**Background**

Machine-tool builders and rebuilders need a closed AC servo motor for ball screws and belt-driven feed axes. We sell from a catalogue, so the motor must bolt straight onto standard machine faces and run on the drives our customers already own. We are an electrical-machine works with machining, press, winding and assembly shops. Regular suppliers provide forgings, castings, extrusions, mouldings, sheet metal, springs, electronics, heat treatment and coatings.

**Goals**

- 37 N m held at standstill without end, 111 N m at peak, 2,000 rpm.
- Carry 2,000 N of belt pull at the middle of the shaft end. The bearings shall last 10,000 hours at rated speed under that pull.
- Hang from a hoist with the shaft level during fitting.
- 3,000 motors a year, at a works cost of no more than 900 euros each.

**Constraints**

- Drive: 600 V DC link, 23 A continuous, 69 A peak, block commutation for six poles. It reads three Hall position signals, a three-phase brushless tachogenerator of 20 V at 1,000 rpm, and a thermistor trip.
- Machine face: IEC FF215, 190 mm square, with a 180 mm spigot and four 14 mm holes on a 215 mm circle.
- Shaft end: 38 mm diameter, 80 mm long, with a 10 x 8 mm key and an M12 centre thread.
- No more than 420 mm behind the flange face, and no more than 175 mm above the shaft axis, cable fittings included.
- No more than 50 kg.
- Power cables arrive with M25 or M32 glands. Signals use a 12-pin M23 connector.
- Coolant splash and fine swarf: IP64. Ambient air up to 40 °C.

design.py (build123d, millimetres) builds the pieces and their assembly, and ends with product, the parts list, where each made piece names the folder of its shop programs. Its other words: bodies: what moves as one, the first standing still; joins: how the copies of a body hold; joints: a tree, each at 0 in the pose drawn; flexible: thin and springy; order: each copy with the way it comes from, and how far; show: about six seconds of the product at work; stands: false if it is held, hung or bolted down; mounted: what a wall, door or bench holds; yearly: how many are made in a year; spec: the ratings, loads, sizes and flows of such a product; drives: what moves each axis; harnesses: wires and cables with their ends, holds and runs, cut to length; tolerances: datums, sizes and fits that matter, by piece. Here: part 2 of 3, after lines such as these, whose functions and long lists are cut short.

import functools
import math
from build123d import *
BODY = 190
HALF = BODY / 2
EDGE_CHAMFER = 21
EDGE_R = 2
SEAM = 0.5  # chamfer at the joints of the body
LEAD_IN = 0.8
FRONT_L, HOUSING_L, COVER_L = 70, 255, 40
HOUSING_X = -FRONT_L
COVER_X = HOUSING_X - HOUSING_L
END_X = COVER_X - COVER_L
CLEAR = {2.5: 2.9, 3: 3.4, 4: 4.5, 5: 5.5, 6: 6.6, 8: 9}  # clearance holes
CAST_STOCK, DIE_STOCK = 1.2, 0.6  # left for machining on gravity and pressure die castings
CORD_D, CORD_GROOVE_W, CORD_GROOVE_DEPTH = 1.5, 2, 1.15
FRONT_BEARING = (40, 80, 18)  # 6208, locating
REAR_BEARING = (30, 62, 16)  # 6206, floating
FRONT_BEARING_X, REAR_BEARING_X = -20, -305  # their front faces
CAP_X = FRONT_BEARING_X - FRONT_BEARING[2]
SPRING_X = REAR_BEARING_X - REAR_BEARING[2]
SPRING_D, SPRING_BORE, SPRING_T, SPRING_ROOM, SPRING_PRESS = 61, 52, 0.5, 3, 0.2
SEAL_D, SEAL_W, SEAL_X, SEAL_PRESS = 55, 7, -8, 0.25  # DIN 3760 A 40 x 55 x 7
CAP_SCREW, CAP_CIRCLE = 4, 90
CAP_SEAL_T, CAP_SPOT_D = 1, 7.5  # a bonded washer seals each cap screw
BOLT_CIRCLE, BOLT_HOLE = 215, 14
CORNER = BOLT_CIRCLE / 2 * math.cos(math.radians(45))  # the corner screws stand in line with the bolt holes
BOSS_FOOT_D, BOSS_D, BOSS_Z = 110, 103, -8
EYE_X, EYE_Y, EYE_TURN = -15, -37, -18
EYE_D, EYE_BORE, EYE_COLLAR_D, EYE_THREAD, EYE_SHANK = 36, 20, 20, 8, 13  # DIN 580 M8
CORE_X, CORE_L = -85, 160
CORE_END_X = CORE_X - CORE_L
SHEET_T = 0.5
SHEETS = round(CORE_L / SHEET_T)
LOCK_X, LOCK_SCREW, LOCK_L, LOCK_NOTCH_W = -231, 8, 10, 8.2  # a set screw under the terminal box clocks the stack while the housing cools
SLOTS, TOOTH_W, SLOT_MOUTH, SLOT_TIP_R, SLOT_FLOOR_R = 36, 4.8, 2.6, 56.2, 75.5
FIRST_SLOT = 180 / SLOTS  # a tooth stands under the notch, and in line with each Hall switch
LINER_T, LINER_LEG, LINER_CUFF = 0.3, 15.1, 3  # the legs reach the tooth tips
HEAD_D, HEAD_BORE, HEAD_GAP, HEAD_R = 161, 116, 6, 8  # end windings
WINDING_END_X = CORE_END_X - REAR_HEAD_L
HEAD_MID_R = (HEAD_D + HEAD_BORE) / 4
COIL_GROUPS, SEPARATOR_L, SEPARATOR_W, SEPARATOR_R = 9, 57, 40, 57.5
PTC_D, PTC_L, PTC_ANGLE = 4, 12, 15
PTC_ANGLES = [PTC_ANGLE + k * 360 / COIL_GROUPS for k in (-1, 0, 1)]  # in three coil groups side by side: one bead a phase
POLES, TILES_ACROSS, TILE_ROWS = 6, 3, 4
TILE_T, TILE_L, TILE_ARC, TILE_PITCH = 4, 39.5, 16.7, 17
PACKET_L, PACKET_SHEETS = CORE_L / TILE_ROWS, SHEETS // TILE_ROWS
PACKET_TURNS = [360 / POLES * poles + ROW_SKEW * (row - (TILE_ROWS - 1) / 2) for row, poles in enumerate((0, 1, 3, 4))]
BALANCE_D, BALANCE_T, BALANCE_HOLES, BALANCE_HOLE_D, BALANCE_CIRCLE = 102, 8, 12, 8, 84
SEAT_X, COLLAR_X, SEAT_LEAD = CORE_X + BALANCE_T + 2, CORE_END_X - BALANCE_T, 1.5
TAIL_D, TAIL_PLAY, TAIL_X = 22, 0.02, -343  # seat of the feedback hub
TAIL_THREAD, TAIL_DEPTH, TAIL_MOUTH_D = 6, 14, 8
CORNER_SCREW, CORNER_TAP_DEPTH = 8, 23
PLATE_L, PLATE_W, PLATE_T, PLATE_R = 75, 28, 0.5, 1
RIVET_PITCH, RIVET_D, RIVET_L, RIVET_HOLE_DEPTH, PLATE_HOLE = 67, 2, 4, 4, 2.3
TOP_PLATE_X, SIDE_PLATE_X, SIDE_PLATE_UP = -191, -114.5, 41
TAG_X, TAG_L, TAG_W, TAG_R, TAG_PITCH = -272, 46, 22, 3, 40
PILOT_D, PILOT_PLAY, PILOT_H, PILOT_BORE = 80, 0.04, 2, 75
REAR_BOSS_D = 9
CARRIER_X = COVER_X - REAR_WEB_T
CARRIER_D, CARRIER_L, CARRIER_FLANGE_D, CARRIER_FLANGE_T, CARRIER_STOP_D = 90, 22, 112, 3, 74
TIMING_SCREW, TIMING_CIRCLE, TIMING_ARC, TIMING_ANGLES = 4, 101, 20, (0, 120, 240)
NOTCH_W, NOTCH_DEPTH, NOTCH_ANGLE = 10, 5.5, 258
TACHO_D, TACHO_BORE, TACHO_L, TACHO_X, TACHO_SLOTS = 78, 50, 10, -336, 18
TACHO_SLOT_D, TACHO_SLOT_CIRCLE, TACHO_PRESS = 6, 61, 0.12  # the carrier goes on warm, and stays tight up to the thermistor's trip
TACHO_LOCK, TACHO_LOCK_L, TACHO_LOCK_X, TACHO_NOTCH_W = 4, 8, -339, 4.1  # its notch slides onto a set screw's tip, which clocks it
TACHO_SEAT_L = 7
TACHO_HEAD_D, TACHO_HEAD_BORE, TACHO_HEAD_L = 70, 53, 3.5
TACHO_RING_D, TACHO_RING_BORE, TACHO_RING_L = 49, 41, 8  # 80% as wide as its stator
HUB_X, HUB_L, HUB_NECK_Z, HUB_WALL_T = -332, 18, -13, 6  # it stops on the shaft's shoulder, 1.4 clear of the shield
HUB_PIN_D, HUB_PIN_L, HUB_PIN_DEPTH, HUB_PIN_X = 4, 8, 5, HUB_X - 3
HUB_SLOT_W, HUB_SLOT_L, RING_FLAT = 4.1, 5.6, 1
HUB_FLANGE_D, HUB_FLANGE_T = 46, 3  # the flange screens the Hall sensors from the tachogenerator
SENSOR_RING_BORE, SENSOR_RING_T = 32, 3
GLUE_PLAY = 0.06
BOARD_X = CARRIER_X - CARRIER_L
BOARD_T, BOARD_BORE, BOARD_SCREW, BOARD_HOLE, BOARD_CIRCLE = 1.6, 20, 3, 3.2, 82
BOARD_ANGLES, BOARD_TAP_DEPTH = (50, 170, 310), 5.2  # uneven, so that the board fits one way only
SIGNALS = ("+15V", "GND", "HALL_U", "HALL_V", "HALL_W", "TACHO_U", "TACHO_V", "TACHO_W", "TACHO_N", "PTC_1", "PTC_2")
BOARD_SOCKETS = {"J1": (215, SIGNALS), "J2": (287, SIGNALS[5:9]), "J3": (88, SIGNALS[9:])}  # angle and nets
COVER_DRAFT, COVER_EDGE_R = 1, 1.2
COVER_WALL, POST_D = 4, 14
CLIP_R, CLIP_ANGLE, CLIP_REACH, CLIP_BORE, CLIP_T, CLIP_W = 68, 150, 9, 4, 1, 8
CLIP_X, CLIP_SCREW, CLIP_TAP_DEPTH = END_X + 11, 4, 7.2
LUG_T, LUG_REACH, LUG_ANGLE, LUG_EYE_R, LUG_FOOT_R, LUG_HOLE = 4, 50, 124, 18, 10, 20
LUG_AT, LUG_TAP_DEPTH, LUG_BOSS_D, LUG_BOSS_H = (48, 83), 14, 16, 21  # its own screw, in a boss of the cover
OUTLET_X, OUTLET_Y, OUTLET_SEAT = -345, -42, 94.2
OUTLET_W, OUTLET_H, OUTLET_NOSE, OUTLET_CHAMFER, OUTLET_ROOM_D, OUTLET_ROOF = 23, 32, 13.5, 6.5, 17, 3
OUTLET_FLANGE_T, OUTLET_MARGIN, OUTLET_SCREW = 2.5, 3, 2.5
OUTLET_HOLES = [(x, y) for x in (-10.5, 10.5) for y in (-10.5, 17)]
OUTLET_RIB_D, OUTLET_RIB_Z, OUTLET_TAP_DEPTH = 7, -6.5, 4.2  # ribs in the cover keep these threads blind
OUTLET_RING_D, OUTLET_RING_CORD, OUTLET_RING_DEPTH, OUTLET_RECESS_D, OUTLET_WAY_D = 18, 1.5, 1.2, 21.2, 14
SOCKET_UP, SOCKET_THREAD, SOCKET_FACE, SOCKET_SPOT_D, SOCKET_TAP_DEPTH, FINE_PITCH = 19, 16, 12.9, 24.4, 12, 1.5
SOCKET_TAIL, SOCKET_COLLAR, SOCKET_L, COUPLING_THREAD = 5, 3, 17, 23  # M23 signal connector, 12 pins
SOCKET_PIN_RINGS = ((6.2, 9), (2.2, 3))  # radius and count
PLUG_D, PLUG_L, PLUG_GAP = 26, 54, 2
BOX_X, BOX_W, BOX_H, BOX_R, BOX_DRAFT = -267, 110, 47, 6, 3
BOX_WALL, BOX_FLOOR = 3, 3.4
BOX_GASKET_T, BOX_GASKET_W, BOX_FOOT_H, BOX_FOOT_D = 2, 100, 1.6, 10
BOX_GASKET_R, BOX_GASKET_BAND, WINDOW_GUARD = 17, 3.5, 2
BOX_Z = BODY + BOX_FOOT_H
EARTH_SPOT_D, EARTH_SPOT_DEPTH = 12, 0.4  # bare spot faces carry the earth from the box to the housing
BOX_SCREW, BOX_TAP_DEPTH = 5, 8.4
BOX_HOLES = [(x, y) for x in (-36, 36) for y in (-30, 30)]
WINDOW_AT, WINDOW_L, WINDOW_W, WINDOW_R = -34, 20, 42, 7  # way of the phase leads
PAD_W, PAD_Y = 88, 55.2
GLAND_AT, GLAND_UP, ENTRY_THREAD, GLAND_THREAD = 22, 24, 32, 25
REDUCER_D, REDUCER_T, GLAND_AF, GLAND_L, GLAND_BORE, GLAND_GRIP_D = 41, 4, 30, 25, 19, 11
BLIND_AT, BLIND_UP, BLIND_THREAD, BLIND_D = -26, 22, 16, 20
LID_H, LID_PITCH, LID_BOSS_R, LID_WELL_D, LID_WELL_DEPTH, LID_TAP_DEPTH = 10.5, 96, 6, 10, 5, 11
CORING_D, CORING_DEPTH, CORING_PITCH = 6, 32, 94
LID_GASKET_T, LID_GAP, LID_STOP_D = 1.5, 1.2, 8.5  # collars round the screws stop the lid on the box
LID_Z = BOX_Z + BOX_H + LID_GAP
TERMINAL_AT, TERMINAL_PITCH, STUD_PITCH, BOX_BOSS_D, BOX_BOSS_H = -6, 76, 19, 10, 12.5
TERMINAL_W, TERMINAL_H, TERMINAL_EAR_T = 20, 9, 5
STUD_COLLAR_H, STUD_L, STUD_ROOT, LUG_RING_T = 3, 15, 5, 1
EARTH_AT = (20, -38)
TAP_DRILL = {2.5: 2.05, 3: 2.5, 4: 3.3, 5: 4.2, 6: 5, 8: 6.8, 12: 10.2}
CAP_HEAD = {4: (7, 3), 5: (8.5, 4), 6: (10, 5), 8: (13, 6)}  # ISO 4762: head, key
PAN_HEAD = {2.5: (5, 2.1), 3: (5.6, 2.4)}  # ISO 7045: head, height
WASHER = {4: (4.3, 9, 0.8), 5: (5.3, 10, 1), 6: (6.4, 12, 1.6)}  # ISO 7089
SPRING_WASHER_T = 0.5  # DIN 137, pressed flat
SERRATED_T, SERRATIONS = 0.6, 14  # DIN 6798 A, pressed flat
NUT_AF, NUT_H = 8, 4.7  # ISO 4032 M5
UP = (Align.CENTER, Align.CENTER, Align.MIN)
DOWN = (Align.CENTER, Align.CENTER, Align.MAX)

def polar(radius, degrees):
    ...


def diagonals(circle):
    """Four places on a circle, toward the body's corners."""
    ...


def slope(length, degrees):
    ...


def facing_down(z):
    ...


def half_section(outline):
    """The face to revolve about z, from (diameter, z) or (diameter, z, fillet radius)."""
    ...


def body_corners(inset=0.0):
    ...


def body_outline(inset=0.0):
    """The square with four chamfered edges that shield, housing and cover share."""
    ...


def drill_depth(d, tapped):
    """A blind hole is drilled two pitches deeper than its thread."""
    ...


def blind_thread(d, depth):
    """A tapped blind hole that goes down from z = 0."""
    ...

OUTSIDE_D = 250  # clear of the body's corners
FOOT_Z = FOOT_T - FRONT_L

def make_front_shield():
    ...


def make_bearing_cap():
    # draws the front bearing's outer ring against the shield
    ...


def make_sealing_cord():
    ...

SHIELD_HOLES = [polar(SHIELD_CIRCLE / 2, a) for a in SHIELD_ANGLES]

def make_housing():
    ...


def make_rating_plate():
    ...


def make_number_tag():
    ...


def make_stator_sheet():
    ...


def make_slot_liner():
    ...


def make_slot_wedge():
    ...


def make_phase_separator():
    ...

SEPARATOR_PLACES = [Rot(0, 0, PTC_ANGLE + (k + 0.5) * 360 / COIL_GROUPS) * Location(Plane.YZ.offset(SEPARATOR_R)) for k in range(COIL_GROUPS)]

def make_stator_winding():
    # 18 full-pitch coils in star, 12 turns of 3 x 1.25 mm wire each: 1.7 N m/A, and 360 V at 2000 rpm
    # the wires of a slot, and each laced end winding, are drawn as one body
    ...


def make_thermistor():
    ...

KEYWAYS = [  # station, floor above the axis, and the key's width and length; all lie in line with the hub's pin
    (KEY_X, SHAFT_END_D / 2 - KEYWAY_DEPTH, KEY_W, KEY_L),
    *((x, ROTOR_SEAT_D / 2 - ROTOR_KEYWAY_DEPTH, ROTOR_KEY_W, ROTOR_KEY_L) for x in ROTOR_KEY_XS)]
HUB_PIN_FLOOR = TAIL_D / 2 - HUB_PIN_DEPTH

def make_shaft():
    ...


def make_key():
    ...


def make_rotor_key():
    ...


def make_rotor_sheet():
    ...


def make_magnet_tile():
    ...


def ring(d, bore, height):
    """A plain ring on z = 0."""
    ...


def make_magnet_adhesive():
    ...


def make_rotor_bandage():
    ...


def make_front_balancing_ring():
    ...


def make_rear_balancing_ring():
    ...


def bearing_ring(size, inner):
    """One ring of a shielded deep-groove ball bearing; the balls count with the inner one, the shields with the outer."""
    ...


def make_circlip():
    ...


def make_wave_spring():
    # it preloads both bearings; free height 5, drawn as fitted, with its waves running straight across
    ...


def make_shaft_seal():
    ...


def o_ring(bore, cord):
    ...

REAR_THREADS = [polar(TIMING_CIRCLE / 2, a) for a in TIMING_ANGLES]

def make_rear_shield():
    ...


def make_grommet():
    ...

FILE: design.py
def make_cable_clip():
    # P-clip: the screw stands at the origin, the loop lies toward +x and runs along y
    loop = CLIP_BORE / 2 + CLIP_T
    with BuildPart() as clip:
        with BuildSketch(Plane.XZ):
            with Locations((-CLIP_W / 2, 0)):
                Rectangle(CLIP_REACH + CLIP_W / 2, 2 * CLIP_T, align=(Align.MIN, Align.MIN))
            with Locations((CLIP_REACH, loop)):
                Circle(loop)
                Circle(CLIP_BORE / 2, mode=Mode.SUBTRACT)
        extrude(amount=CLIP_W / 2, both=True)
        Hole(CLEAR[CLIP_SCREW] / 2)
    return clip.part


# ================================================================ feedback unit
TACHO_STOP_Z = TACHO_X - TACHO_L - CARRIER_X
TACHO_LOCK_THREAD = (0, CARRIER_D / 2, TACHO_LOCK_X - CARRIER_X)
CARRIER_OUTLINE = [(CARRIER_D - 2 * SEAM, -CARRIER_L), (CARRIER_D, SEAM - CARRIER_L), (CARRIER_D, -CARRIER_FLANGE_T), (CARRIER_FLANGE_D, -CARRIER_FLANGE_T), (CARRIER_FLANGE_D, 0)]
CARRIER_INSIDE = [(PILOT_D + 2 * SEAM, 0), (PILOT_D, -SEAM), (PILOT_D, TACHO_STOP_Z + TACHO_SEAT_L + SEAT_LEAD), (TACHO_D, TACHO_STOP_Z + TACHO_SEAT_L),
                  (TACHO_D, TACHO_STOP_Z), (CARRIER_STOP_D, TACHO_STOP_Z), (CARRIER_STOP_D, -CARRIER_L)]


def make_feedback_carrier():
    # turns on its pilot to time the sensors; three screws in slots clamp it
    with BuildPart() as carrier:
        revolve(half_section(CARRIER_OUTLINE + CARRIER_INSIDE), Axis.Z)
        with BuildSketch():
            for angle in TIMING_ANGLES:
                with BuildLine(mode=Mode.PRIVATE):
                    arc = CenterArc((0, 0), TIMING_CIRCLE / 2, angle - TIMING_ARC / 2, TIMING_ARC)
                SlotArc(arc, CLEAR[TIMING_SCREW])
        extrude(amount=CARRIER_FLANGE_T, dir=(0, 0, -1), mode=Mode.SUBTRACT)
        with Locations([Plane((*polar(BOARD_CIRCLE / 2, a), -CARRIER_L), z_dir=(0, 0, -1)) for a in BOARD_ANGLES]):
            add(blind_thread(BOARD_SCREW, BOARD_TAP_DEPTH), mode=Mode.SUBTRACT)
        with Locations((0, 0, -CARRIER_L)), PolarLocations(BOARD_CIRCLE / 2, 1, NOTCH_ANGLE):
            Box(CARRIER_D - CARRIER_STOP_D, NOTCH_W, NOTCH_DEPTH, align=UP, mode=Mode.SUBTRACT)
        with Locations(Plane(TACHO_LOCK_THREAD, z_dir=(0, 1, 0))):
            Cylinder(TACHO_LOCK / 2, TACHO_LOCK_L + 1, align=DOWN, mode=Mode.SUBTRACT)
    return carrier.part


HUB_BACK_Z, HUB_FLOOR_Z = HUB_NECK_Z - HUB_FLANGE_T, HUB_WALL_T - HUB_L
HUB_FRONT = [(TACHO_RING_BORE - GLUE_PLAY - 2 * SEAM, 0), (TACHO_RING_BORE - GLUE_PLAY, -SEAM), (TACHO_RING_BORE - GLUE_PLAY, HUB_NECK_Z), (HUB_FLANGE_D, HUB_NECK_Z)]
HUB_REAR = [(SENSOR_RING_BORE - GLUE_PLAY - 2 * SEAM, -HUB_L), (SENSOR_RING_BORE - GLUE_PLAY, SEAM - HUB_L), (SENSOR_RING_BORE - GLUE_PLAY, HUB_BACK_Z), (HUB_FLANGE_D, HUB_BACK_Z)]
HUB_BORE = [(TAIL_D + 2 * LEAD_IN, 0), (TAIL_D, -LEAD_IN), (TAIL_D, HUB_FLOOR_Z)]
TACHO_FLAT_Y, SENSOR_FLAT_Y = ((bore - GLUE_PLAY) / 2 - RING_FLAT for bore in (TACHO_RING_BORE, SENSOR_RING_BORE))


def make_feedback_hub():
    # the centre screw clamps it to the shaft's shoulder; its slot takes the shaft's pin, and a flat in line with it clocks each magnet ring
    with BuildPart() as hub:
        revolve(half_section([*HUB_FRONT, *HUB_REAR[::-1], (CLEAR[TAIL_THREAD], -HUB_L), (CLEAR[TAIL_THREAD], HUB_FLOOR_Z), *HUB_BORE[::-1]]), Axis.Z)
        for y, z, end in ((TACHO_FLAT_Y, HUB_NECK_Z, Align.MIN), (SENSOR_FLAT_Y, HUB_BACK_Z, Align.MAX)):
            with Locations((0, y, z)):
                Box(HUB_FLANGE_D, 2 * RING_FLAT, HUB_L, align=(Align.CENTER, Align.MIN, end), mode=Mode.SUBTRACT)
        with BuildSketch(Plane.ZX):
            SlotOverall(2 * HUB_SLOT_L, HUB_SLOT_W)
        extrude(amount=HUB_FLANGE_D / 2, mode=Mode.SUBTRACT)
    return hub.part


def make_hub_pin():
    with BuildPart() as pin:
        Cylinder(HUB_PIN_D / 2, HUB_PIN_L, align=UP)
        chamfer(pin.edges().filter_by(GeomType.CIRCLE), SEAM)
    return pin.part


def magnet_ring(d, bore, height):
    """Its poles change at the middle of the flat in its bore, as the rotor's do over the keys."""
    with BuildPart() as magnet:
        with BuildSketch():
            Circle(d / 2)
            Circle(bore / 2, mode=Mode.SUBTRACT)
            with Locations((0, bore / 2 - RING_FLAT)):
                Rectangle(bore / 2, 2 * RING_FLAT, align=(Align.CENTER, Align.MIN))
        extrude(amount=height)
    return magnet.part


def make_tacho_stator():
    with BuildPart() as core:
        with BuildSketch():
            Circle((TACHO_D + TACHO_PRESS) / 2)
            Circle(TACHO_BORE / 2, mode=Mode.SUBTRACT)
            with PolarLocations(TACHO_SLOT_CIRCLE / 2, TACHO_SLOTS):
                Circle(TACHO_SLOT_D / 2, mode=Mode.SUBTRACT)
                Rectangle(TACHO_SLOT_D, 1.5, align=(Align.MAX, Align.CENTER), mode=Mode.SUBTRACT)
            with Locations((0, CARRIER_D / 2)):
                Rectangle(TACHO_NOTCH_W, 2 * TACHO_LOCK_L, mode=Mode.SUBTRACT)
        extrude(amount=-TACHO_L)
    return core.part


def make_tacho_winding():
    with BuildPart() as winding:
        with PolarLocations(TACHO_SLOT_CIRCLE / 2, TACHO_SLOTS):
            Cylinder(TACHO_SLOT_D / 2 - LINER_T, TACHO_L, align=DOWN)
        for near, far in ((0, TACHO_HEAD_L), (-TACHO_L, -TACHO_L - TACHO_HEAD_L)):
            revolve(half_section([(TACHO_HEAD_BORE, near), (TACHO_HEAD_D, near), (TACHO_HEAD_D, far, 1), (TACHO_HEAD_BORE, far, 1)]), Axis.Z)
    return winding.part


def make_hall_board():
    with BuildPart() as board:
        with BuildSketch():
            Circle(CARRIER_D / 2)
            Circle(BOARD_BORE / 2, mode=Mode.SUBTRACT)
            with Locations([polar(BOARD_CIRCLE / 2, 180 - a) for a in BOARD_ANGLES]):  # its parts face the rear
                Circle(BOARD_HOLE / 2, mode=Mode.SUBTRACT)
        extrude(amount=BOARD_T)
    return board.part


# ================================================================ rear cover, lug and signal outlet
OUTLET_FLANGE = (OUTLET_HOLES[2][0] - OUTLET_HOLES[0][0] + 2 * OUTLET_MARGIN, OUTLET_HOLES[1][1] - OUTLET_HOLES[0][1] + 2 * OUTLET_MARGIN)
OUTLET_FLANGE_AT = (0, (OUTLET_HOLES[0][1] + OUTLET_HOLES[1][1]) / 2)
OUTLET_PAD = (OUTLET_FLANGE[0] + 2, OUTLET_FLANGE[1] + 2, OUTLET_MARGIN + 1.5)
CLIP_THREAD = (*polar(CLIP_R, CLIP_ANGLE), CLIP_X - COVER_X)


@functools.cache
def rear_cover_casting():
    floor = COVER_WALL - COVER_L
    with BuildPart() as room:
        with BuildSketch() as plan:
            Polygon(*body_corners(COVER_WALL), align=None)
            # corner posts, tied to the wall
            with PolarLocations(BOLT_CIRCLE / 2, 4, 45):
                Rectangle(POST_D, POST_D, align=(Align.MIN, Align.CENTER), mode=Mode.SUBTRACT)
                Circle(POST_D / 2, mode=Mode.SUBTRACT)
            fillet([v for v in plan.vertices() if math.hypot(v.X, v.Y) > BOLT_CIRCLE / 2 + 1], EDGE_R)
        extrude(amount=DIE_STOCK - floor)
        draft(room.faces().filter_by(Plane.XY, reverse=True), Plane.XY, COVER_DRAFT)
        # the lifting lug's boss, tied to the wall
        with BuildSketch(facing_down(DIE_STOCK - floor)), Locations((LUG_AT[0], (LUG_AT[1] + HALF) / 2)):
            SlotCenterToCenter(HALF - LUG_AT[1], LUG_BOSS_D, rotation=90)
        extrude(amount=LUG_BOSS_H - COVER_WALL, taper=COVER_DRAFT, mode=Mode.SUBTRACT)
        roots = [edge for edge in room.edges(Select.NEW) if abs((edge % 0.5).Z) > 0.9]
        fillet([*room.faces().sort_by(Axis.Z)[-1].edges(), *roots], COVER_EDGE_R)
    with BuildPart() as skin:
        extrude(body_outline(), COVER_L + DIE_STOCK, taper=COVER_DRAFT)
        fillet(skin.faces().sort_by(Axis.Z)[-1].edges(), COVER_EDGE_R)
    with BuildPart() as casting:
        with Locations(facing_down(DIE_STOCK)):
            add(skin.part)
            add(room.part, mode=Mode.SUBTRACT)
        # ribs under the outlet's screws, and the boss of the cable clip
        ribs = [((OUTLET_Y + y, HALF - COVER_WALL), OUTLET_RIB_D, OUTLET_RIB_Z) for _, y in OUTLET_HOLES[:2]]
        for at, d, top in [*ribs, (CLIP_THREAD[:2], REAR_BOSS_D, CLIP_THREAD[2])]:
            section = half_section([(0, top), (d, top), (d + 2 * slope(top - floor, COVER_DRAFT), floor, 1), (d + 4, floor), (0, floor - 1)])
            revolve(Pos(*at) * section, Axis((*at, 0), (0, 0, 1)))
        add(facing_down(DIE_STOCK) * skin.part, mode=Mode.INTERSECT)
        with Locations((0, 0, DIE_STOCK)), Locations(diagonals(BOLT_CIRCLE)):
            Cone(CLEAR[CORNER_SCREW] / 2 - 0.9, CLEAR[CORNER_SCREW] / 2 - 0.2, COVER_L + DIE_STOCK, align=DOWN, mode=Mode.SUBTRACT)
        with Locations((*LUG_AT, -COVER_L)):  # cored lead of the lug's thread
            Cone(TAP_DRILL[CORNER_SCREW] / 2 - 0.3, TAP_DRILL[CORNER_SCREW] / 2 - 0.9, drill_depth(CORNER_SCREW, LUG_TAP_DEPTH), align=UP, mode=Mode.SUBTRACT)
    return casting.part


def make_rear_cover():
    seat = Plane((OUTLET_Y, OUTLET_SEAT, OUTLET_X - COVER_X), x_dir=(0, 0, 1), z_dir=(0, 1, 0))
    with BuildPart() as cover:
        add(rear_cover_casting())
        Cylinder(OUTSIDE_D / 2, 2 * DIE_STOCK, align=UP, mode=Mode.SUBTRACT)
        with Locations(diagonals(BOLT_CIRCLE)):
            Hole(CLEAR[CORNER_SCREW] / 2)
        with Locations(CLIP_THREAD):
            add(blind_thread(CLIP_SCREW, CLIP_TAP_DEPTH), mode=Mode.SUBTRACT)
        with Locations(Plane((*LUG_AT, -COVER_L), z_dir=(0, 0, -1))):
            add(blind_thread(CORNER_SCREW, LUG_TAP_DEPTH), mode=Mode.SUBTRACT)
        # level seat of the signal outlet
        with BuildSketch(seat), Locations(OUTLET_FLANGE_AT):
            RectangleRounded(*OUTLET_PAD)
        extrude(amount=COVER_WALL, mode=Mode.SUBTRACT)
        with BuildSketch(seat):
            Circle(OUTLET_WAY_D / 2)
        extrude(amount=-2 * COVER_WALL, mode=Mode.SUBTRACT)
        with Locations(seat), Locations(OUTLET_HOLES):
            add(blind_thread(OUTLET_SCREW, OUTLET_TAP_DEPTH), mode=Mode.SUBTRACT)
    return cover.part


LUG_HOLES = [(0, 0), (CORNER - LUG_AT[0], CORNER - LUG_AT[1])]


def make_lifting_lug():
    # its foot lies under a screw of its own and the upper right cover screw, so that it can't turn
    with BuildPart() as lug:
        with BuildSketch() as plan:
            with BuildLine(mode=Mode.PRIVATE):
                strap, foot = PolarLine((0, 0), LUG_REACH, LUG_ANGLE), Line(*LUG_HOLES)
            SlotArc(strap, 2 * LUG_EYE_R)
            SlotArc(foot, 2 * LUG_FOOT_R)
            fillet(plan.vertices().sort_by_distance(foot @ 0.5)[:2], LUG_T)
            with Locations(LUG_HOLES):
                Circle(CLEAR[CORNER_SCREW] / 2, mode=Mode.SUBTRACT)
            with Locations(strap @ 1):
                Circle(LUG_HOLE / 2, mode=Mode.SUBTRACT)
        extrude(amount=LUG_T)
    return lug.part


@functools.cache
def signal_outlet_casting():
    side, cut = OUTLET_W / 2, OUTLET_CHAMFER
    with BuildPart() as casting:
        with BuildSketch(Plane.XY.offset(-DIE_STOCK)), Locations(OUTLET_FLANGE_AT):
            RectangleRounded(*OUTLET_FLANGE, OUTLET_MARGIN)
        extrude(amount=OUTLET_FLANGE_T + DIE_STOCK, taper=2)
        with BuildSketch():
            Polygon((cut - side, -side), (side - cut, -side), (side, cut - side), (side, OUTLET_NOSE - 1), (side - 1, OUTLET_NOSE),
                    (1 - side, OUTLET_NOSE), (-side, OUTLET_NOSE - 1), (-side, cut - side), align=None)
        extrude(amount=OUTLET_H, taper=0.8)
        chamfer(casting.faces().sort_by(Axis.Z)[-1].edges(), SEAM)
        revolve(half_section([(0, -DIE_STOCK), (OUTLET_ROOM_D, -DIE_STOCK), (OUTLET_ROOM_D - 1.8, OUTLET_H - OUTLET_ROOF, 1.5), (0, OUTLET_H - OUTLET_ROOF)]), Axis.Z, mode=Mode.SUBTRACT)
    return casting.part


def make_signal_outlet():
    with BuildPart() as outlet:
        add(signal_outlet_casting())
        Box(BOX_W, BOX_W, 2 * DIE_STOCK, align=DOWN, mode=Mode.SUBTRACT)
        Cylinder(OUTLET_RECESS_D / 2, OUTLET_RING_DEPTH, align=UP, mode=Mode.SUBTRACT)
        with Locations(OUTLET_HOLES):
            Hole(CLEAR[OUTLET_SCREW] / 2)
        with Locations(Plane((0, SOCKET_FACE, SOCKET_UP), z_dir=(0, 1, 0))):
            Cylinder(SOCKET_SPOT_D / 2, OUTLET_MARGIN, align=UP, mode=Mode.SUBTRACT)
            Cylinder(SOCKET_THREAD / 2, SOCKET_TAP_DEPTH, align=DOWN, mode=Mode.SUBTRACT)
            Cylinder((SOCKET_THREAD - FINE_PITCH) / 2, SOCKET_TAP_DEPTH + 2 * FINE_PITCH, align=DOWN, mode=Mode.SUBTRACT)
    return outlet.part


def make_signal_socket():
    with BuildPart() as socket:
        Cylinder(SOCKET_THREAD / 2, SOCKET_TAIL, align=DOWN)
        with BuildSketch():
            Circle(12)
            Rectangle(PLUG_D, COUPLING_THREAD, mode=Mode.INTERSECT)
        extrude(amount=SOCKET_COLLAR)
        with Locations((0, 0, SOCKET_L)):
            Cylinder(COUPLING_THREAD / 2, SOCKET_L - SOCKET_COLLAR, align=DOWN)
            Cylinder(9.5, 10, align=DOWN, mode=Mode.SUBTRACT)
        with Locations((0, 0, SOCKET_L - 10)):
            for radius, count in SOCKET_PIN_RINGS:
                with PolarLocations(radius, count):
                    Cylinder(0.5, 6, align=UP)
    return socket.part


def make_signal_plug():
    reach = SOCKET_L - SOCKET_COLLAR - PLUG_GAP
    with BuildPart() as plug:
        revolve(half_section([(COUPLING_THREAD, 0), (PLUG_D, 0, 1), (PLUG_D, 18, 1), (22, 18), (22, 20), (24, 20), (24, 40), (18, 45),
                              (18, PLUG_L, 1.5), (0, PLUG_L), (0, reach), (COUPLING_THREAD, reach)]), Axis.Z)
        with BuildSketch(Plane.XY.offset(46)):
            RegularPolygon(19 / 2, 6, major_radius=False)
        extrude(amount=5)
        with Locations((0, 0, 4)), PolarLocations(PLUG_D / 2, 24):
            Box(0.8, 1.2, 11, align=UP, mode=Mode.SUBTRACT)
    return plug.part


# ================================================================ terminal box
BOX_BOSSES = [(TERMINAL_AT, -TERMINAL_PITCH / 2), (TERMINAL_AT, TERMINAL_PITCH / 2), EARTH_AT]
BOX_SOLE, BOX_SCREW_SEAT = -BOX_FOOT_H - EARTH_SPOT_DEPTH, BOX_FLOOR - EARTH_SPOT_DEPTH
LID_HOLES = [(x * LID_PITCH / 2, y * LID_PITCH / 2) for x in (-1, 1) for y in (-1, 1)]

CORINGS = [(x * CORING_PITCH / 2, y * CORING_PITCH / 2) for x in (-1, 1) for y in (-1, 1)]


def tub(width, z, depth, degrees, corner_r, edge_r):
    """A square block that narrows from z over depth, with round corners and a round far edge."""
    with BuildPart() as block:
        with BuildSketch():
            RectangleRounded(width, width, corner_r)
        extrude(amount=abs(depth), taper=degrees)
        fillet(block.faces().sort_by(Axis.Z)[-1].edges(), edge_r)
    return (Plane.XY.offset(z) if depth > 0 else facing_down(z)) * block.part


@functools.cache
def terminal_box_casting():
    top, boss_top, sole = BOX_H + DIE_STOCK, BOX_BOSS_H + DIE_STOCK, BOX_SOLE - DIE_STOCK
    with BuildPart() as boss:
        revolve(half_section([(0, 0), (BOX_BOSS_D + 4, BOX_FLOOR), (BOX_BOSS_D + 1, BOX_FLOOR, 1), (BOX_BOSS_D, boss_top), (0, boss_top)]), Axis.Z)
    with BuildPart() as foot:
        revolve(half_section([(0, 1), (BOX_FOOT_D + 2, 0), (BOX_FOOT_D, 0, SEAM), (BOX_FOOT_D - 0.4, sole), (0, sole)]), Axis.Z)
    with BuildPart() as room:
        add(tub(BOX_W - 2 * BOX_WALL, top, BOX_FLOOR - top, BOX_DRAFT, BOX_R - 1, 1.5))
        with Locations([(x, y, top) for x, y in LID_HOLES]):
            Cone(LID_BOSS_R + slope(top, 1), LID_BOSS_R, top, align=DOWN, mode=Mode.SUBTRACT)
        with Locations(BOX_BOSSES):
            add(boss.part, mode=Mode.SUBTRACT)
    with BuildPart() as casting:
        add(tub(BOX_W, top, -top, BOX_DRAFT, BOX_R, 2))
        # upright pad for the cable entries
        with BuildSketch(facing_down(top)), Locations((0, PAD_Y - 3)):
            RectangleRounded(PAD_W, 8, 1.5)
        extrude(amount=top, taper=0.8)
        add(room.part, mode=Mode.SUBTRACT)
        # feet stop on the housing and carry the earth to it
        with Locations(BOX_HOLES):
            add(foot.part)
        with BuildSketch(facing_down(BOX_FLOOR)), Locations((-WINDOW_AT, 0)):
            RectangleRounded(WINDOW_L + 1, WINDOW_W + 1, WINDOW_R)
        extrude(amount=BOX_FLOOR, taper=5, mode=Mode.SUBTRACT)
        # cored leads of the threads
        with Locations([(x, y, top) for x, y in LID_HOLES] + [(x, y, boss_top) for x, y in BOX_BOSSES]):
            Cone(1.5, 1.9, 9, align=DOWN, mode=Mode.SUBTRACT)
        # the corner bosses are cored out from below
        with Locations(CORINGS):
            Cone(CORING_D / 2, CORING_D / 2 - slope(CORING_DEPTH, 1.5), CORING_DEPTH, align=UP, mode=Mode.SUBTRACT)
    return casting.part


def make_terminal_box():
    with BuildPart() as box:
        add(terminal_box_casting())
        split(bisect_by=Plane.XY.offset(BOX_H), keep=Keep.BOTTOM)
        split(bisect_by=Plane.XZ.offset(-PAD_Y), keep=Keep.TOP)
        with Locations([(x, y, BOX_H) for x, y in LID_HOLES]):
            add(blind_thread(BOX_SCREW, LID_TAP_DEPTH), mode=Mode.SUBTRACT)
        with Locations([(x, y, BOX_BOSS_H) for x, y in BOX_BOSSES]):
            add(blind_thread(BOX_SCREW, BOX_TAP_DEPTH), mode=Mode.SUBTRACT)
        with Locations(BOX_HOLES):
            Hole(CLEAR[BOX_SCREW] / 2)
        # bare faces on the way of the earth: the bosses' tops, the screws' seats and the feet's soles
        with Locations([(x, y, BOX_BOSS_H) for x, y in BOX_BOSSES] + [(x, y, BOX_SCREW_SEAT) for x, y in BOX_HOLES]):
            Cylinder(EARTH_SPOT_D / 2, 2 * DIE_STOCK, align=UP, mode=Mode.SUBTRACT)
        split(bisect_by=Plane.XY.offset(BOX_SOLE), keep=Keep.TOP)
        with BuildSketch(Plane.XZ.offset(-PAD_Y)):
            with Locations((GLAND_AT, GLAND_UP)):
                Circle(ENTRY_THREAD / 2)
            with Locations((BLIND_AT, BLIND_UP)):
                Circle(BLIND_THREAD / 2)
        extrude(amount=8, mode=Mode.SUBTRACT)
    return box.part


def make_lid():
    with BuildPart() as room:
        add(tub(BOX_W - 2 * BOX_WALL, 0, LID_H - BOX_WALL, BOX_DRAFT, BOX_R - BOX_WALL, 1.5))
        with Locations(LID_HOLES):
            Cone(LID_BOSS_R + 1.2, LID_BOSS_R + 1.8, LID_H, align=UP, mode=Mode.SUBTRACT)
    seat = LID_H - LID_WELL_DEPTH
    with BuildPart() as lid:
        add(tub(BOX_W, 0, LID_H, 1.5, BOX_R, 1))
        add(room.part, mode=Mode.SUBTRACT)
        with Locations(LID_HOLES):
            Cone(LID_STOP_D / 2 - 0.1, LID_STOP_D / 2, LID_GAP, align=DOWN)
        with Locations([(x, y, seat) for x, y in LID_HOLES]):
            Cone(LID_WELL_D / 2 - 0.3, LID_WELL_D / 2, LID_WELL_DEPTH, align=UP, mode=Mode.SUBTRACT)
            Cone(CLEAR[BOX_SCREW] / 2 + 0.25, CLEAR[BOX_SCREW] / 2, seat + LID_GAP, align=DOWN, mode=Mode.SUBTRACT)
    return lid.part


def make_lid_gasket():
    with BuildPart() as gasket:
        with BuildSketch(mode=Mode.PRIVATE) as opening:
            Rectangle(BOX_W - 2 * BOX_WALL - 1, BOX_W - 2 * BOX_WALL - 1)
            with Locations(LID_HOLES):
                Circle(LID_BOSS_R + 1, mode=Mode.SUBTRACT)
            fillet(opening.vertices(), 1)
        with BuildSketch():
            RectangleRounded(BOX_W - 0.4, BOX_W - 0.4, BOX_R)
            add(opening.sketch, mode=Mode.SUBTRACT)
            with Locations(LID_HOLES):
                Circle((LID_STOP_D + SEAM) / 2, mode=Mode.SUBTRACT)
        extrude(amount=LID_GASKET_T)
    return gasket.part


def make_box_gasket():
    # a narrow frame with an eye on each foot; it overhangs the window, and keeps the leads off its edges
    band, (foot_x, foot_y) = BOX_GASKET_BAND, BOX_HOLES[-1]
    with BuildPart() as gasket:
        with BuildSketch(mode=Mode.PRIVATE) as opening:
            RectangleRounded(BOX_GASKET_W - 2 * band, BOX_GASKET_W - 2 * band, BOX_GASKET_R - band)
            with GridLocations(BOX_GASKET_W, 2 * foot_y, 2, 2):
                SlotCenterToCenter(BOX_GASKET_W - 2 * foot_x, BOX_FOOT_D + 2 * band, mode=Mode.SUBTRACT)
            with Locations((WINDOW_AT, 0)):
                Rectangle(WINDOW_L + 2 * band, 2 * foot_y, mode=Mode.SUBTRACT)
        with BuildSketch():
            RectangleRounded(BOX_GASKET_W, BOX_GASKET_W, BOX_GASKET_R)
            add(opening.sketch, mode=Mode.SUBTRACT)
            with Locations((WINDOW_AT, 0)):
                RectangleRounded(WINDOW_L - 2 * WINDOW_GUARD, WINDOW_W - 2 * WINDOW_GUARD, WINDOW_R - WINDOW_GUARD, mode=Mode.SUBTRACT)
            with Locations(BOX_HOLES):
                Circle(BOX_FOOT_D / 2 + SEAM, mode=Mode.SUBTRACT)
        extrude(amount=BOX_GASKET_T)
    return gasket.part


def make_terminal_board():
    with BuildPart() as board:
        with BuildSketch():
            SlotCenterToCenter(TERMINAL_PITCH, 12, rotation=90)
        extrude(amount=TERMINAL_EAR_T)
        with BuildSketch():
            RectangleRounded(TERMINAL_W, 3 * STUD_PITCH + 4, 1)
        extrude(amount=TERMINAL_H)
        with Locations((0, 0, TERMINAL_H)):
            with GridLocations(0, STUD_PITCH, 1, 4):  # barriers between the phases
                Box(TERMINAL_W, 2, 12, align=UP)
            with GridLocations(0, STUD_PITCH, 1, 3):
                add(make_terminal_stud(), mode=Mode.SUBTRACT)
        with GridLocations(0, TERMINAL_PITCH, 1, 2):
            Hole(CLEAR[BOX_SCREW] / 2)
    return board.part


def make_terminal_stud():
    with BuildPart() as stud:
        Cylinder(3, STUD_ROOT, align=DOWN)
        with BuildSketch(Plane.XY, Plane.XY.offset(-STUD_ROOT)):  # collar, and the head that is moulded in
            RegularPolygon(5, 6, major_radius=False)
        extrude(amount=STUD_COLLAR_H)
        Cylinder(BOX_SCREW / 2, STUD_COLLAR_H + STUD_L, align=UP)
    return stud.part


def make_gland_adapter():
    with BuildPart() as adapter:
        with BuildSketch():
            Circle(REDUCER_D / 2)
            with PolarLocations(REDUCER_D / 2, 60):  # straight knurl
                Rectangle(0.9, 0.9, rotation=45, mode=Mode.SUBTRACT)
        extrude(amount=REDUCER_T - 1)
        Cylinder(REDUCER_D / 2 - 1.5, REDUCER_T, align=UP)
        Cylinder(ENTRY_THREAD / 2, 7, align=DOWN)
        Hole(GLAND_THREAD / 2)
    return adapter.part


def make_cable_gland():
    corners = GLAND_AF / math.cos(math.radians(30))
    with BuildPart() as gland:
        # body and cap nut, turned from hexagon
        revolve(half_section([(GLAND_BORE, -7), (GLAND_THREAD, -7), (GLAND_THREAD, 0), (corners - 1, 0), (corners - 1, 4), (GLAND_AF - 1, 5), (27, 5), (27, 7),
                              (29, 7), (29, 14), (corners - 1, 15.5), (corners - 1, 20), (29, 21.5), (28, GLAND_L, 2), (GLAND_BORE, GLAND_L)]), Axis.Z)
        with BuildSketch():
            RegularPolygon(GLAND_AF / 2, 6, major_radius=False)
        extrude(amount=GLAND_L, both=True, mode=Mode.INTERSECT)
    return gland.part


def make_blind_plug():
    with BuildPart() as plug:
        revolve(half_section([(0, -6), (BLIND_THREAD, -6), (BLIND_THREAD, 0), (BLIND_D, 0), (BLIND_D, 3, 1), (0, 3)]), Axis.Z)
        with Locations((0, 0, 3)):
            Box(12, 1.6, 1.5, align=DOWN, mode=Mode.SUBTRACT)
    return plug.part


# ================================================================ fasteners
def make_eyebolt():
    wire = (EYE_D - EYE_BORE) / 2
    with BuildPart() as eye:
        revolve(half_section([(0, -EYE_SHANK), (EYE_THREAD - 1.5, -EYE_SHANK), (EYE_THREAD, 0.75 - EYE_SHANK), (EYE_THREAD, 0),
                              (EYE_COLLAR_D, 0), (EYE_COLLAR_D, 4, 2), (wire + 2, 7.5), (0, 7.5)]), Axis.Z)
        with Locations((0, 0, EYE_D / 2 + SEAM)):
            Torus((EYE_D - wire) / 2, wire / 2, rotation=(0, 90, 0))
    return eye.part


def cap_screw(d, length):
    head, key = CAP_HEAD[d]
    with BuildPart() as screw:
        revolve(half_section([(0, -length), (d - 1, -length), (d, SEAM - length), (d, 0), (head, 0), (head, d, d / 8), (0, d)]), Axis.Z)
        with BuildSketch(Plane.XY.offset(d)):
            RegularPolygon(key / 2, 6, major_radius=False)
        extrude(amount=-0.55 * d, mode=Mode.SUBTRACT)
    return screw.part


def set_screw(d, length):
    with BuildPart() as screw:
        revolve(half_section([(0, -length), (d - 1.2, -length), (d, 0.6 - length), (d, 0), (0, 0)]), Axis.Z)
        with BuildSketch():
            RegularPolygon(d / 4, 6, major_radius=False)
        extrude(amount=-d / 2, mode=Mode.SUBTRACT)
    return screw.part


def pan_screw(d, length):
    head, height = PAN_HEAD[d]
    with BuildPart() as screw:
        revolve(half_section([(0, -length), (d - 0.6, -length), (d, 0.3 - length), (d, 0), (head, 0), (head, height, height / 2), (0, height)]), Axis.Z)
        with BuildSketch(Plane.XY.offset(height)):
            for turn in (0, 90):
                Rectangle(d, d / 4, rotation=turn)
        extrude(amount=-0.6 * height, mode=Mode.SUBTRACT)
    return screw.part


def washer(d):
    bore, outside, thickness = WASHER[d]
    return ring(outside, bore, thickness)


def spring_washer(d):
    bore, outside, _ = WASHER[d]
    return ring(outside, bore, SPRING_WASHER_T)


def serrated_washer(d):
    bore, outside, _ = WASHER[d]
    with BuildPart() as fan:
        add(ring(outside, bore, SERRATED_T))
        with PolarLocations(outside / 2, SERRATIONS):
            Box((outside - bore) / 2, SERRATED_T / 2, SERRATED_T, align=UP, mode=Mode.SUBTRACT)
    return fan.part


def make_terminal_nut():
    with BuildPart() as nut:
        with BuildSketch():
            RegularPolygon(NUT_AF / 2, 6, major_radius=False)
            Circle(BOX_SCREW / 2, mode=Mode.SUBTRACT)
        extrude(amount=NUT_H)
    return nut.part


def make_drive_rivet():
    with BuildPart() as rivet:
        revolve(half_section([(0, -RIVET_L), (RIVET_D - 0.5, -RIVET_L), (RIVET_D, SEAM - RIVET_L), (RIVET_D, 0), (3.6, 0), (3.6, 1.3, 1.2), (0, 1.3)]), Axis.Z)
    return rivet.part


# ================================================================ places
def on_axis(x, across=0.0, up=0.0):
    """A piece at station x, its z toward the shaft end."""
    return Location(Plane((x, across, HALF + up), x_dir=(0, 1, 0), z_dir=(1, 0, 0)))


def from_rear(x, across=0.0, up=0.0):
    """A piece at station x, its z toward the rear."""
    return Location(Plane((x, across, HALF + up), x_dir=(0, -1, 0), z_dir=(-1, 0, 0)))


def to_right(x, y, z):
    """A piece whose z points to the right side, +y."""
    return Location(Plane((x, y, z), x_dir=(1, 0, 0), z_dir=(0, 1, 0)))


def in_box(x, y, z):
    return Pos(BOX_X + x, y, BOX_Z + z)


TILES = [(CORE_X - row * PACKET_L - (PACKET_L - TILE_L) / 2, turn + 360 / POLES * pole + TILE_PITCH * (k - (TILES_ACROSS - 1) / 2))
         for row, turn in enumerate(PACKET_TURNS) for pole in range(POLES) for k in range(TILES_ACROSS)]
SHEET_TURNS = [Rot(0, 0, turn) for turn in PACKET_TURNS[::-1] for _ in range(PACKET_SHEETS)]
SLOT_TURNS = [Rot(0, 0, FIRST_SLOT + 360 / SLOTS * k) for k in range(SLOTS)]
KEY_PLACES = [Pos(x, 0, HALF + floor) for x, floor, *_ in KEYWAYS]
TIMING_X = CARRIER_X - CARRIER_FLANGE_T
STUD_YS = (-STUD_PITCH, 0, STUD_PITCH)
STUD_SEAT = BOX_BOSS_H + TERMINAL_H + STUD_COLLAR_H  # the winding's ring lies here, under the first nut
SUPPLY_SEAT = STUD_SEAT + LUG_RING_T + NUT_H  # the supply's ring lies here, under washer and second nut
OUTLET_Z = HALF + OUTLET_SEAT
SOCKET_Y, SOCKET_Z = OUTLET_Y + SOCKET_FACE, OUTLET_Z + SOCKET_UP
PLUG_Y = SOCKET_Y + SOCKET_COLLAR + PLUG_GAP
GLAND_X, GLAND_Y, GLAND_Z = BOX_X + GLAND_AT, PAD_Y + REDUCER_T, BOX_Z + GLAND_UP
GRIP_L = 12
GRIP_Y = GLAND_Y + GLAND_L - 2 - GRIP_L

if __name__ == "__main__":
    stator_sheet, rotor_sheet, tile = make_stator_sheet(), make_rotor_sheet(), make_magnet_tile()
    liner, wedge, separator, thermistor = make_slot_liner(), make_slot_wedge(), make_phase_separator(), make_thermistor()
    rotor_key, serrated_washer_5 = make_rotor_key(), serrated_washer(5)
    plate, rivet, stud, nut = make_rating_plate(), make_drive_rivet(), make_terminal_stud(), make_terminal_nut()
    cord, cap_seal = make_sealing_cord(), ring(CAP_HEAD[CAP_SCREW][0], CLEAR[CAP_SCREW], CAP_SEAL_T)
    m4x12, m4x40, m5x12, m5x16 = cap_screw(4, 12), cap_screw(4, 40), cap_screw(5, 12), cap_screw(5, 16)
    m8x30, m8x60, m3x6, m2_5x6 = cap_screw(8, 30), cap_screw(8, 60), pan_screw(3, 6), pan_screw(2.5, 6)
    washer_4, spring_washer_4, spring_washer_5 = washer(4), spring_washer(4), spring_washer(5)
    plate_places = [Pos(TOP_PLATE_X, 0, BODY) * Rot(0, 0, 90), to_right(SIDE_PLATE_X, HALF, HALF + SIDE_PLATE_UP)]

    assembly = Compound(children=[
        on_axis(HOUSING_X) * make_housing(),  # Housing-1
        *[on_axis(CORE_END_X + k * SHEET_T) * stator_sheet for k in range(SHEETS)],  # Stator sheet
        *[on_axis(CORE_X + LINER_CUFF) * turn * liner for turn in SLOT_TURNS],  # Slot liner
        *[on_axis(CORE_X + LINER_CUFF) * turn * wedge for turn in SLOT_TURNS],  # Slot wedge
        on_axis(CORE_X) * make_stator_winding(),  # Stator winding-1
        *[on_axis(x) * place * separator for x in (CORE_X + HEAD_GAP, CORE_END_X - HEAD_GAP - SEPARATOR_W) for place in SEPARATOR_PLACES],  # Phase separator
        *[on_axis(WINDING_END_X - 2, *polar(HEAD_MID_R, a)) * thermistor for a in PTC_ANGLES],  # Thermistor
        Pos(LOCK_X, 0, BODY) * set_screw(LOCK_SCREW, LOCK_L),  # Stator set screw, thread lock-1

        on_axis(0) * make_shaft(),  # Shaft-1
        KEY_PLACES[0] * make_key(),  # Key-1
        *[place * rotor_key for place in KEY_PLACES[1:]],  # Rotor key
        on_axis(CORE_END_X) * make_rear_balancing_ring(),  # Rear balancing ring-1
        on_axis(CORE_X + BALANCE_T) * make_front_balancing_ring(),  # Front balancing ring-1
        *[on_axis(CORE_END_X + k * SHEET_T) * turn * rotor_sheet for k, turn in enumerate(SHEET_TURNS)],  # Rotor sheet
        on_axis(CORE_X) * make_magnet_adhesive(),  # Magnet adhesive-1
        *[on_axis(x) * Rot(0, 0, angle) * tile for x, angle in TILES],  # Magnet tile
        on_axis(CORE_END_X) * make_rotor_bandage(),  # Rotor bandage-1

        on_axis(CAP_X) * make_bearing_cap(),  # Bearing cap-1
        on_axis(FRONT_BEARING_X) * bearing_ring(FRONT_BEARING, inner=True),  # Front bearing inner ring-1
        on_axis(FRONT_BEARING_X) * bearing_ring(FRONT_BEARING, inner=False),  # Front bearing outer ring-1
        on_axis(FRONT_BEARING_X) * make_circlip(),  # Circlip-1
        on_axis(0) * make_front_shield(),  # Front shield-1
        *[on_axis(BOSS_Z - CAP_SEAL_T, *at) * cap_seal for at in diagonals(CAP_CIRCLE)],  # Bonded washer
        *[on_axis(BOSS_Z, *at) * m4x40 for at in diagonals(CAP_CIRCLE)],  # Cap screw
        *[on_axis(FOOT_Z, *at) * m8x30 for at in diagonals(BOLT_CIRCLE)],  # Corner screw, thread lock
        on_axis(SEAL_X) * make_shaft_seal(),  # Shaft seal-1
        *[on_axis(x) * cord for x in (HOUSING_X - CORD_GROOVE_DEPTH / 2, COVER_X + CORD_GROOVE_DEPTH / 2)],  # Body O-ring
        Pos(EYE_X, EYE_Y, BODY) * Rot(0, 0, EYE_TURN) * make_eyebolt(),  # Eyebolt-1

        on_axis(REAR_BEARING_X) * bearing_ring(REAR_BEARING, inner=True),  # Rear bearing inner ring-1
        on_axis(REAR_BEARING_X) * bearing_ring(REAR_BEARING, inner=False),  # Rear bearing outer ring-1
        on_axis(SPRING_X - SPRING_ROOM) * make_wave_spring(),  # Wave spring-1
        on_axis(COVER_X) * make_rear_shield(),  # Rear shield-1
        *[from_rear(CARRIER_X, *at) * m5x16 for at in SHIELD_HOLES],  # Shield screw, thread lock
        on_axis(CARRIER_X, *polar(HEAD_MID_R, PTC_ANGLE)) * make_grommet(),  # Grommet-1

        Pos(HUB_PIN_X, 0, HALF + HUB_PIN_FLOOR) * make_hub_pin(),  # Hub pin-1
        on_axis(HUB_X) * make_feedback_hub(),  # Feedback hub-1
        on_axis(HUB_X + HUB_NECK_Z) * magnet_ring(TACHO_RING_D, TACHO_RING_BORE, TACHO_RING_L),  # Tacho magnet ring-1
        from_rear(HUB_X + HUB_BACK_Z) * magnet_ring(HUB_FLANGE_D, SENSOR_RING_BORE, SENSOR_RING_T),  # Sensor magnet ring-1
        from_rear(HUB_X - HUB_L) * washer(6),  # Hub washer-1
        from_rear(HUB_X - HUB_L - WASHER[6][2]) * cap_screw(6, 20),  # Hub screw, thread lock-1
        on_axis(CARRIER_X) * make_feedback_carrier(),  # Feedback carrier-1
        on_axis(TACHO_X) * make_tacho_stator(),  # Tacho stator-1
        on_axis(TACHO_X) * make_tacho_winding(),  # Tacho winding-1
        Pos(TACHO_LOCK_X, 0, HALF + CARRIER_D / 2) * set_screw(TACHO_LOCK, TACHO_LOCK_L),  # Tacho set screw, thread lock-1
        *[from_rear(TIMING_X, *at) * washer_4 for at in REAR_THREADS],  # Timing washer
        *[from_rear(TIMING_X - WASHER[4][2], *at) * spring_washer_4 for at in REAR_THREADS],  # Timing lock washer
        *[from_rear(TIMING_X - WASHER[4][2] - SPRING_WASHER_T, *at) * m4x12 for at in REAR_THREADS],  # Timing screw
        from_rear(BOARD_X) * make_hall_board(),  # Hall board-1
        *[from_rear(BOARD_X - BOARD_T, *polar(BOARD_CIRCLE / 2, a)) * m3x6 for a in BOARD_ANGLES],  # Board screw, thread lock

        on_axis(COVER_X) * make_rear_cover(),  # Rear cover-1
        on_axis(CLIP_X, *CLIP_THREAD[:2]) * Rot(0, 0, CLIP_ANGLE) * make_cable_clip(),  # Cable clip-1
        on_axis(CLIP_X + 2 * CLIP_T, *CLIP_THREAD[:2]) * cap_screw(CLIP_SCREW, 8),  # Clip screw, thread lock-1
        on_axis(END_X - LUG_T, *LUG_AT) * make_lifting_lug(),  # Lifting lug-1
        from_rear(END_X - LUG_T, *LUG_AT) * cap_screw(CORNER_SCREW, 16),  # Lug screw, thread lock-1
        *[from_rear(END_X - LUG_T * (k == 0), *at) * m8x60 for k, at in enumerate(diagonals(BOLT_CIRCLE))],  # Cover screw, thread lock
        Pos(OUTLET_X, OUTLET_Y, OUTLET_Z + OUTLET_RING_DEPTH / 2) * o_ring(OUTLET_RING_D, OUTLET_RING_CORD),  # Outlet O-ring-1
        Pos(OUTLET_X, OUTLET_Y, OUTLET_Z) * make_signal_outlet(),  # Signal outlet-1
        *[Pos(OUTLET_X + x, OUTLET_Y + y, OUTLET_Z + OUTLET_FLANGE_T) * m2_5x6 for x, y in OUTLET_HOLES],  # Outlet screw, thread lock
        to_right(OUTLET_X, SOCKET_Y, SOCKET_Z) * make_signal_socket(),  # Signal socket-1
        to_right(OUTLET_X, PLUG_Y, SOCKET_Z) * make_signal_plug(),  # Signal plug-1

        Pos(BOX_X, 0, BODY) * make_box_gasket(),  # Box gasket-1
        in_box(0, 0, 0) * make_terminal_box(),  # Terminal box-1
        *[in_box(x, y, BOX_SCREW_SEAT) * serrated_washer_5 for x, y in BOX_HOLES],  # Box washer
        *[in_box(x, y, BOX_SCREW_SEAT + SERRATED_T) * m5x12 for x, y in BOX_HOLES],  # Box screw
        in_box(TERMINAL_AT, 0, BOX_BOSS_H) * make_terminal_board(),  # Terminal board-1
        *[in_box(TERMINAL_AT, y, BOX_BOSS_H + TERMINAL_H) * stud for y in STUD_YS],  # Terminal stud
        *[in_box(x, y, BOX_BOSS_H + TERMINAL_EAR_T) * m5x12 for x, y in BOX_BOSSES[:2]],  # Terminal board screw, thread lock
        *[in_box(TERMINAL_AT, y, z) * nut for z in (STUD_SEAT + LUG_RING_T, SUPPLY_SEAT + LUG_RING_T + SPRING_WASHER_T) for y in STUD_YS],  # Terminal nut
        *[in_box(TERMINAL_AT, y, SUPPLY_SEAT + LUG_RING_T) * spring_washer_5 for y in STUD_YS],  # Terminal washer
        in_box(*EARTH_AT, BOX_BOSS_H + LUG_RING_T) * spring_washer_5,  # Earth washer-1
        in_box(*EARTH_AT, BOX_BOSS_H + LUG_RING_T + SPRING_WASHER_T) * cap_screw(5, 8),  # Earth screw-1
        to_right(GLAND_X, PAD_Y, GLAND_Z) * make_gland_adapter(),  # Gland adapter-1
        to_right(GLAND_X, GLAND_Y, GLAND_Z) * make_cable_gland(),  # Cable gland-1
        to_right(GLAND_X, GRIP_Y, GLAND_Z) * ring(GLAND_BORE, GLAND_GRIP_D, GRIP_L),  # Gland insert-1
        to_right(BOX_X + BLIND_AT, PAD_Y, BOX_Z + BLIND_UP) * Rot(0, 0, 20) * make_blind_plug(),  # Blind plug-1
        in_box(0, 0, BOX_H) * make_lid_gasket(),  # Lid gasket-1
        Pos(BOX_X, 0, LID_Z) * make_lid(),  # Lid-1
        *[Pos(BOX_X + x, y, LID_Z + LID_H - LID_WELL_DEPTH) * m5x16 for x, y in LID_HOLES],  # Lid screw

        *[place * plate for place in plate_places],  # Rating plate
        *[place * Pos(side * RIVET_PITCH / 2, 0, PLATE_T) * rivet for place in plate_places for side in (-1, 1)],  # Drive rivet
        Pos(TAG_X, HALF - EDGE_CHAMFER / 2, BODY - EDGE_CHAMFER / 2) * Rot(-45, 0, 0) * make_number_tag(),  # Number tag-1
    ])


# ================================================================ product
PAINT = "#565c68 paint"
FRONT, REAR, ABOVE, RIGHT, LEFT = [1, 0, 0], [-1, 0, 0], [0, 0, 1], [0, 1, 0], [0, -1, 0]


def copies(name, count):
    return [f"{name}-{k + 1}" for k in range(count)]


def made(name, material, finish):
    return {name: {"folder": name.lower().replace(" ", "_"), "material": material, "finish": finish}}


def thread(male, d, pitch, start, end):
    return {"male": male, "d": d, "pitch": pitch, "from": [0, 0, start], "to": [0, 0, end]}


def put(what, way=None, travel=None, **more):
    return {"put": [what] if isinstance(what, str) else what, **({"from": way, "travel": travel} if way else {}), **more}


def fits(*seats, faces=()):
    """Round faces on a piece's axis as (diameter, z, band) or (diameter, z, band, position), and the plane faces that set the sensors' gap as (diameter, z)."""
    return {"general": "ISO 2768-mK", "features": [*({"at": [d / 2, 0, z], **dict(zip(("size", "position"), limits))} for d, z, *limits in seats),
                                                   *({"at": [d / 2, 0, z], "place": 0.05} for d, z in faces)]}


def stacked(sheets):
    return [put(sheets[0]), *[put(sheet, FRONT, 5) for sheet in sheets[1:]]]


def station(x, radius, degrees):
    across, up = polar(radius, degrees)
    return [x, across, HALF + up]


def radial(degrees):
    return [0, *polar(1, degrees)]


def box_point(x, y, z):
    return [BOX_X + x, y, BOX_Z + z]


# ---------------------------------------------------------------- harnesses
PHASES, PHASE_COLOURS = "UVW", ("brown", "black", "grey")
PHASE_AMPS, LEAD_PITCH = 23, 11
PHASE_LEAD_L = 75
SIGNAL_COLOURS = ("red", "blue", "yellow", "green", "grey", "brown", "black", "orange", "violet", "white", "pink")
SIGNAL_AMPS = 0.06
# the supply's cores are cut off just outside the gland: colour, free length inside and outside, and where each ends
SUPPLY_CORES = {"U": ("brown", 85, 38.5, (-3, 40, 1)), "V": ("blue", 62, 51, (-27, 42, 6)), "W": ("blue", 44, 46, (-25, 38, 1)), "PE": ("green-yellow", 85, 34, (-9, 34, -2))}
SUPPLY_D = 11.4
SIGNAL_STUB_L, SIGNAL_STUB_END = 41, (-4, 39, 10)


def cut_end(start, offset):
    """The free end of a tail that leaves start to the right and curves away."""
    x, y, z = offset
    return {"by": "open", "at": [a + b for a, b in zip(start, offset)], "out": [-x, -y / 2, -z]}


def phase_lead(k):
    # from the rear end winding up through the window to a stud
    y, window_x = (k - 1) * LEAD_PITCH, BOX_X + WINDOW_AT
    return {
        "name": f"Phase lead {PHASES[k]}", "after": "@stator",
        "ends": {"coil": {"on": "Stator winding-1", "by": "lead", "at": [WINDING_END_X, y, HALF + HEAD_MID_R], "out": REAR},
                 "stud": {"on": f"Terminal stud-{k + 1}", "by": "ring M5", "at": box_point(TERMINAL_AT, STUD_YS[k], STUD_SEAT), "out": REAR, "row": ABOVE,
                          "after": "Terminal board screw, thread lock-1"}},
        "runs": [["coil", PHASE_LEAD_L, [window_x, y, BODY - 10], [window_x, (y + STUD_YS[k]) / 2, BODY + 12], "stud"]],
        "wires": [[PHASES[k], "coil.1", "stud.1", f"4 mm2 PTFE 600 V {PHASE_COLOURS[k]}", PHASE_AMPS]]}

def supply_tail():
    mouth = GLAND_Y + GLAND_L
    rings = {net: {"on": f"Terminal stud-{k + 1}", "at": box_point(TERMINAL_AT, STUD_YS[k], SUPPLY_SEAT), "out": FRONT} for k, net in enumerate(PHASES)}
    rings["PE"] = {"on": "Earth screw-1", "at": box_point(*EARTH_AT, BOX_BOSS_H), "out": RIGHT}
    cores = [(net, str(pin), colour, [PHASE_AMPS] * (net in PHASES)) for pin, (net, (colour, *_)) in enumerate(SUPPLY_CORES.items(), 1)]
    return {
        "name": "Supply tail", "after": "Blind plug-1",
        "ends": {**{f"ring {net}": {**ring_end, "by": "ring M5", "row": ABOVE} for net, ring_end in rings.items()},
                 **{f"end {net}": cut_end((GLAND_X, mouth, GLAND_Z), end) for net, (*_, end) in SUPPLY_CORES.items()},
                 "inside": {"by": "strip", "at": [GLAND_X, PAD_Y - 5, GLAND_Z], "along": RIGHT},
                 "outside": {"by": "strip", "at": [GLAND_X, mouth + 2, GLAND_Z], "along": RIGHT}},
        "holds": {"gland": {"by": "Gland insert-1", "at": [GLAND_X, GRIP_Y + GRIP_L / 2, GLAND_Z], "along": RIGHT}},
        "runs": [["inside", 26, "gland", 10, "outside"],
                 *[["inside", inside, f"ring {net}"] for net, (_, inside, *_) in SUPPLY_CORES.items()],
                 *[["outside", outside, f"end {net}"] for net, (_, _, outside, _) in SUPPLY_CORES.items()]],
        "cables": [{"kind": "4x4 black cable 600 V", "d": SUPPLY_D, "from": "inside", "to": "outside",
                    "cores": [[net, pin, pin, colour, *amps] for net, pin, colour, amps in cores]}],
        "wires": [[net, f"{end} {net}.1", f"{strip}.{pin}", f"4 mm2 600 V {colour}", *amps]
                  for end, strip in (("ring", "inside"), ("end", "outside")) for net, pin, colour, amps in cores]}


def sensor_wires(socket, end):
    return [[net, f"board.{pin}", f"{end}.{pin}", f"AWG24 PTFE {SIGNAL_COLOURS[SIGNALS.index(net)]}", SIGNAL_AMPS] for pin, net in enumerate(BOARD_SOCKETS[socket][1], 1)]
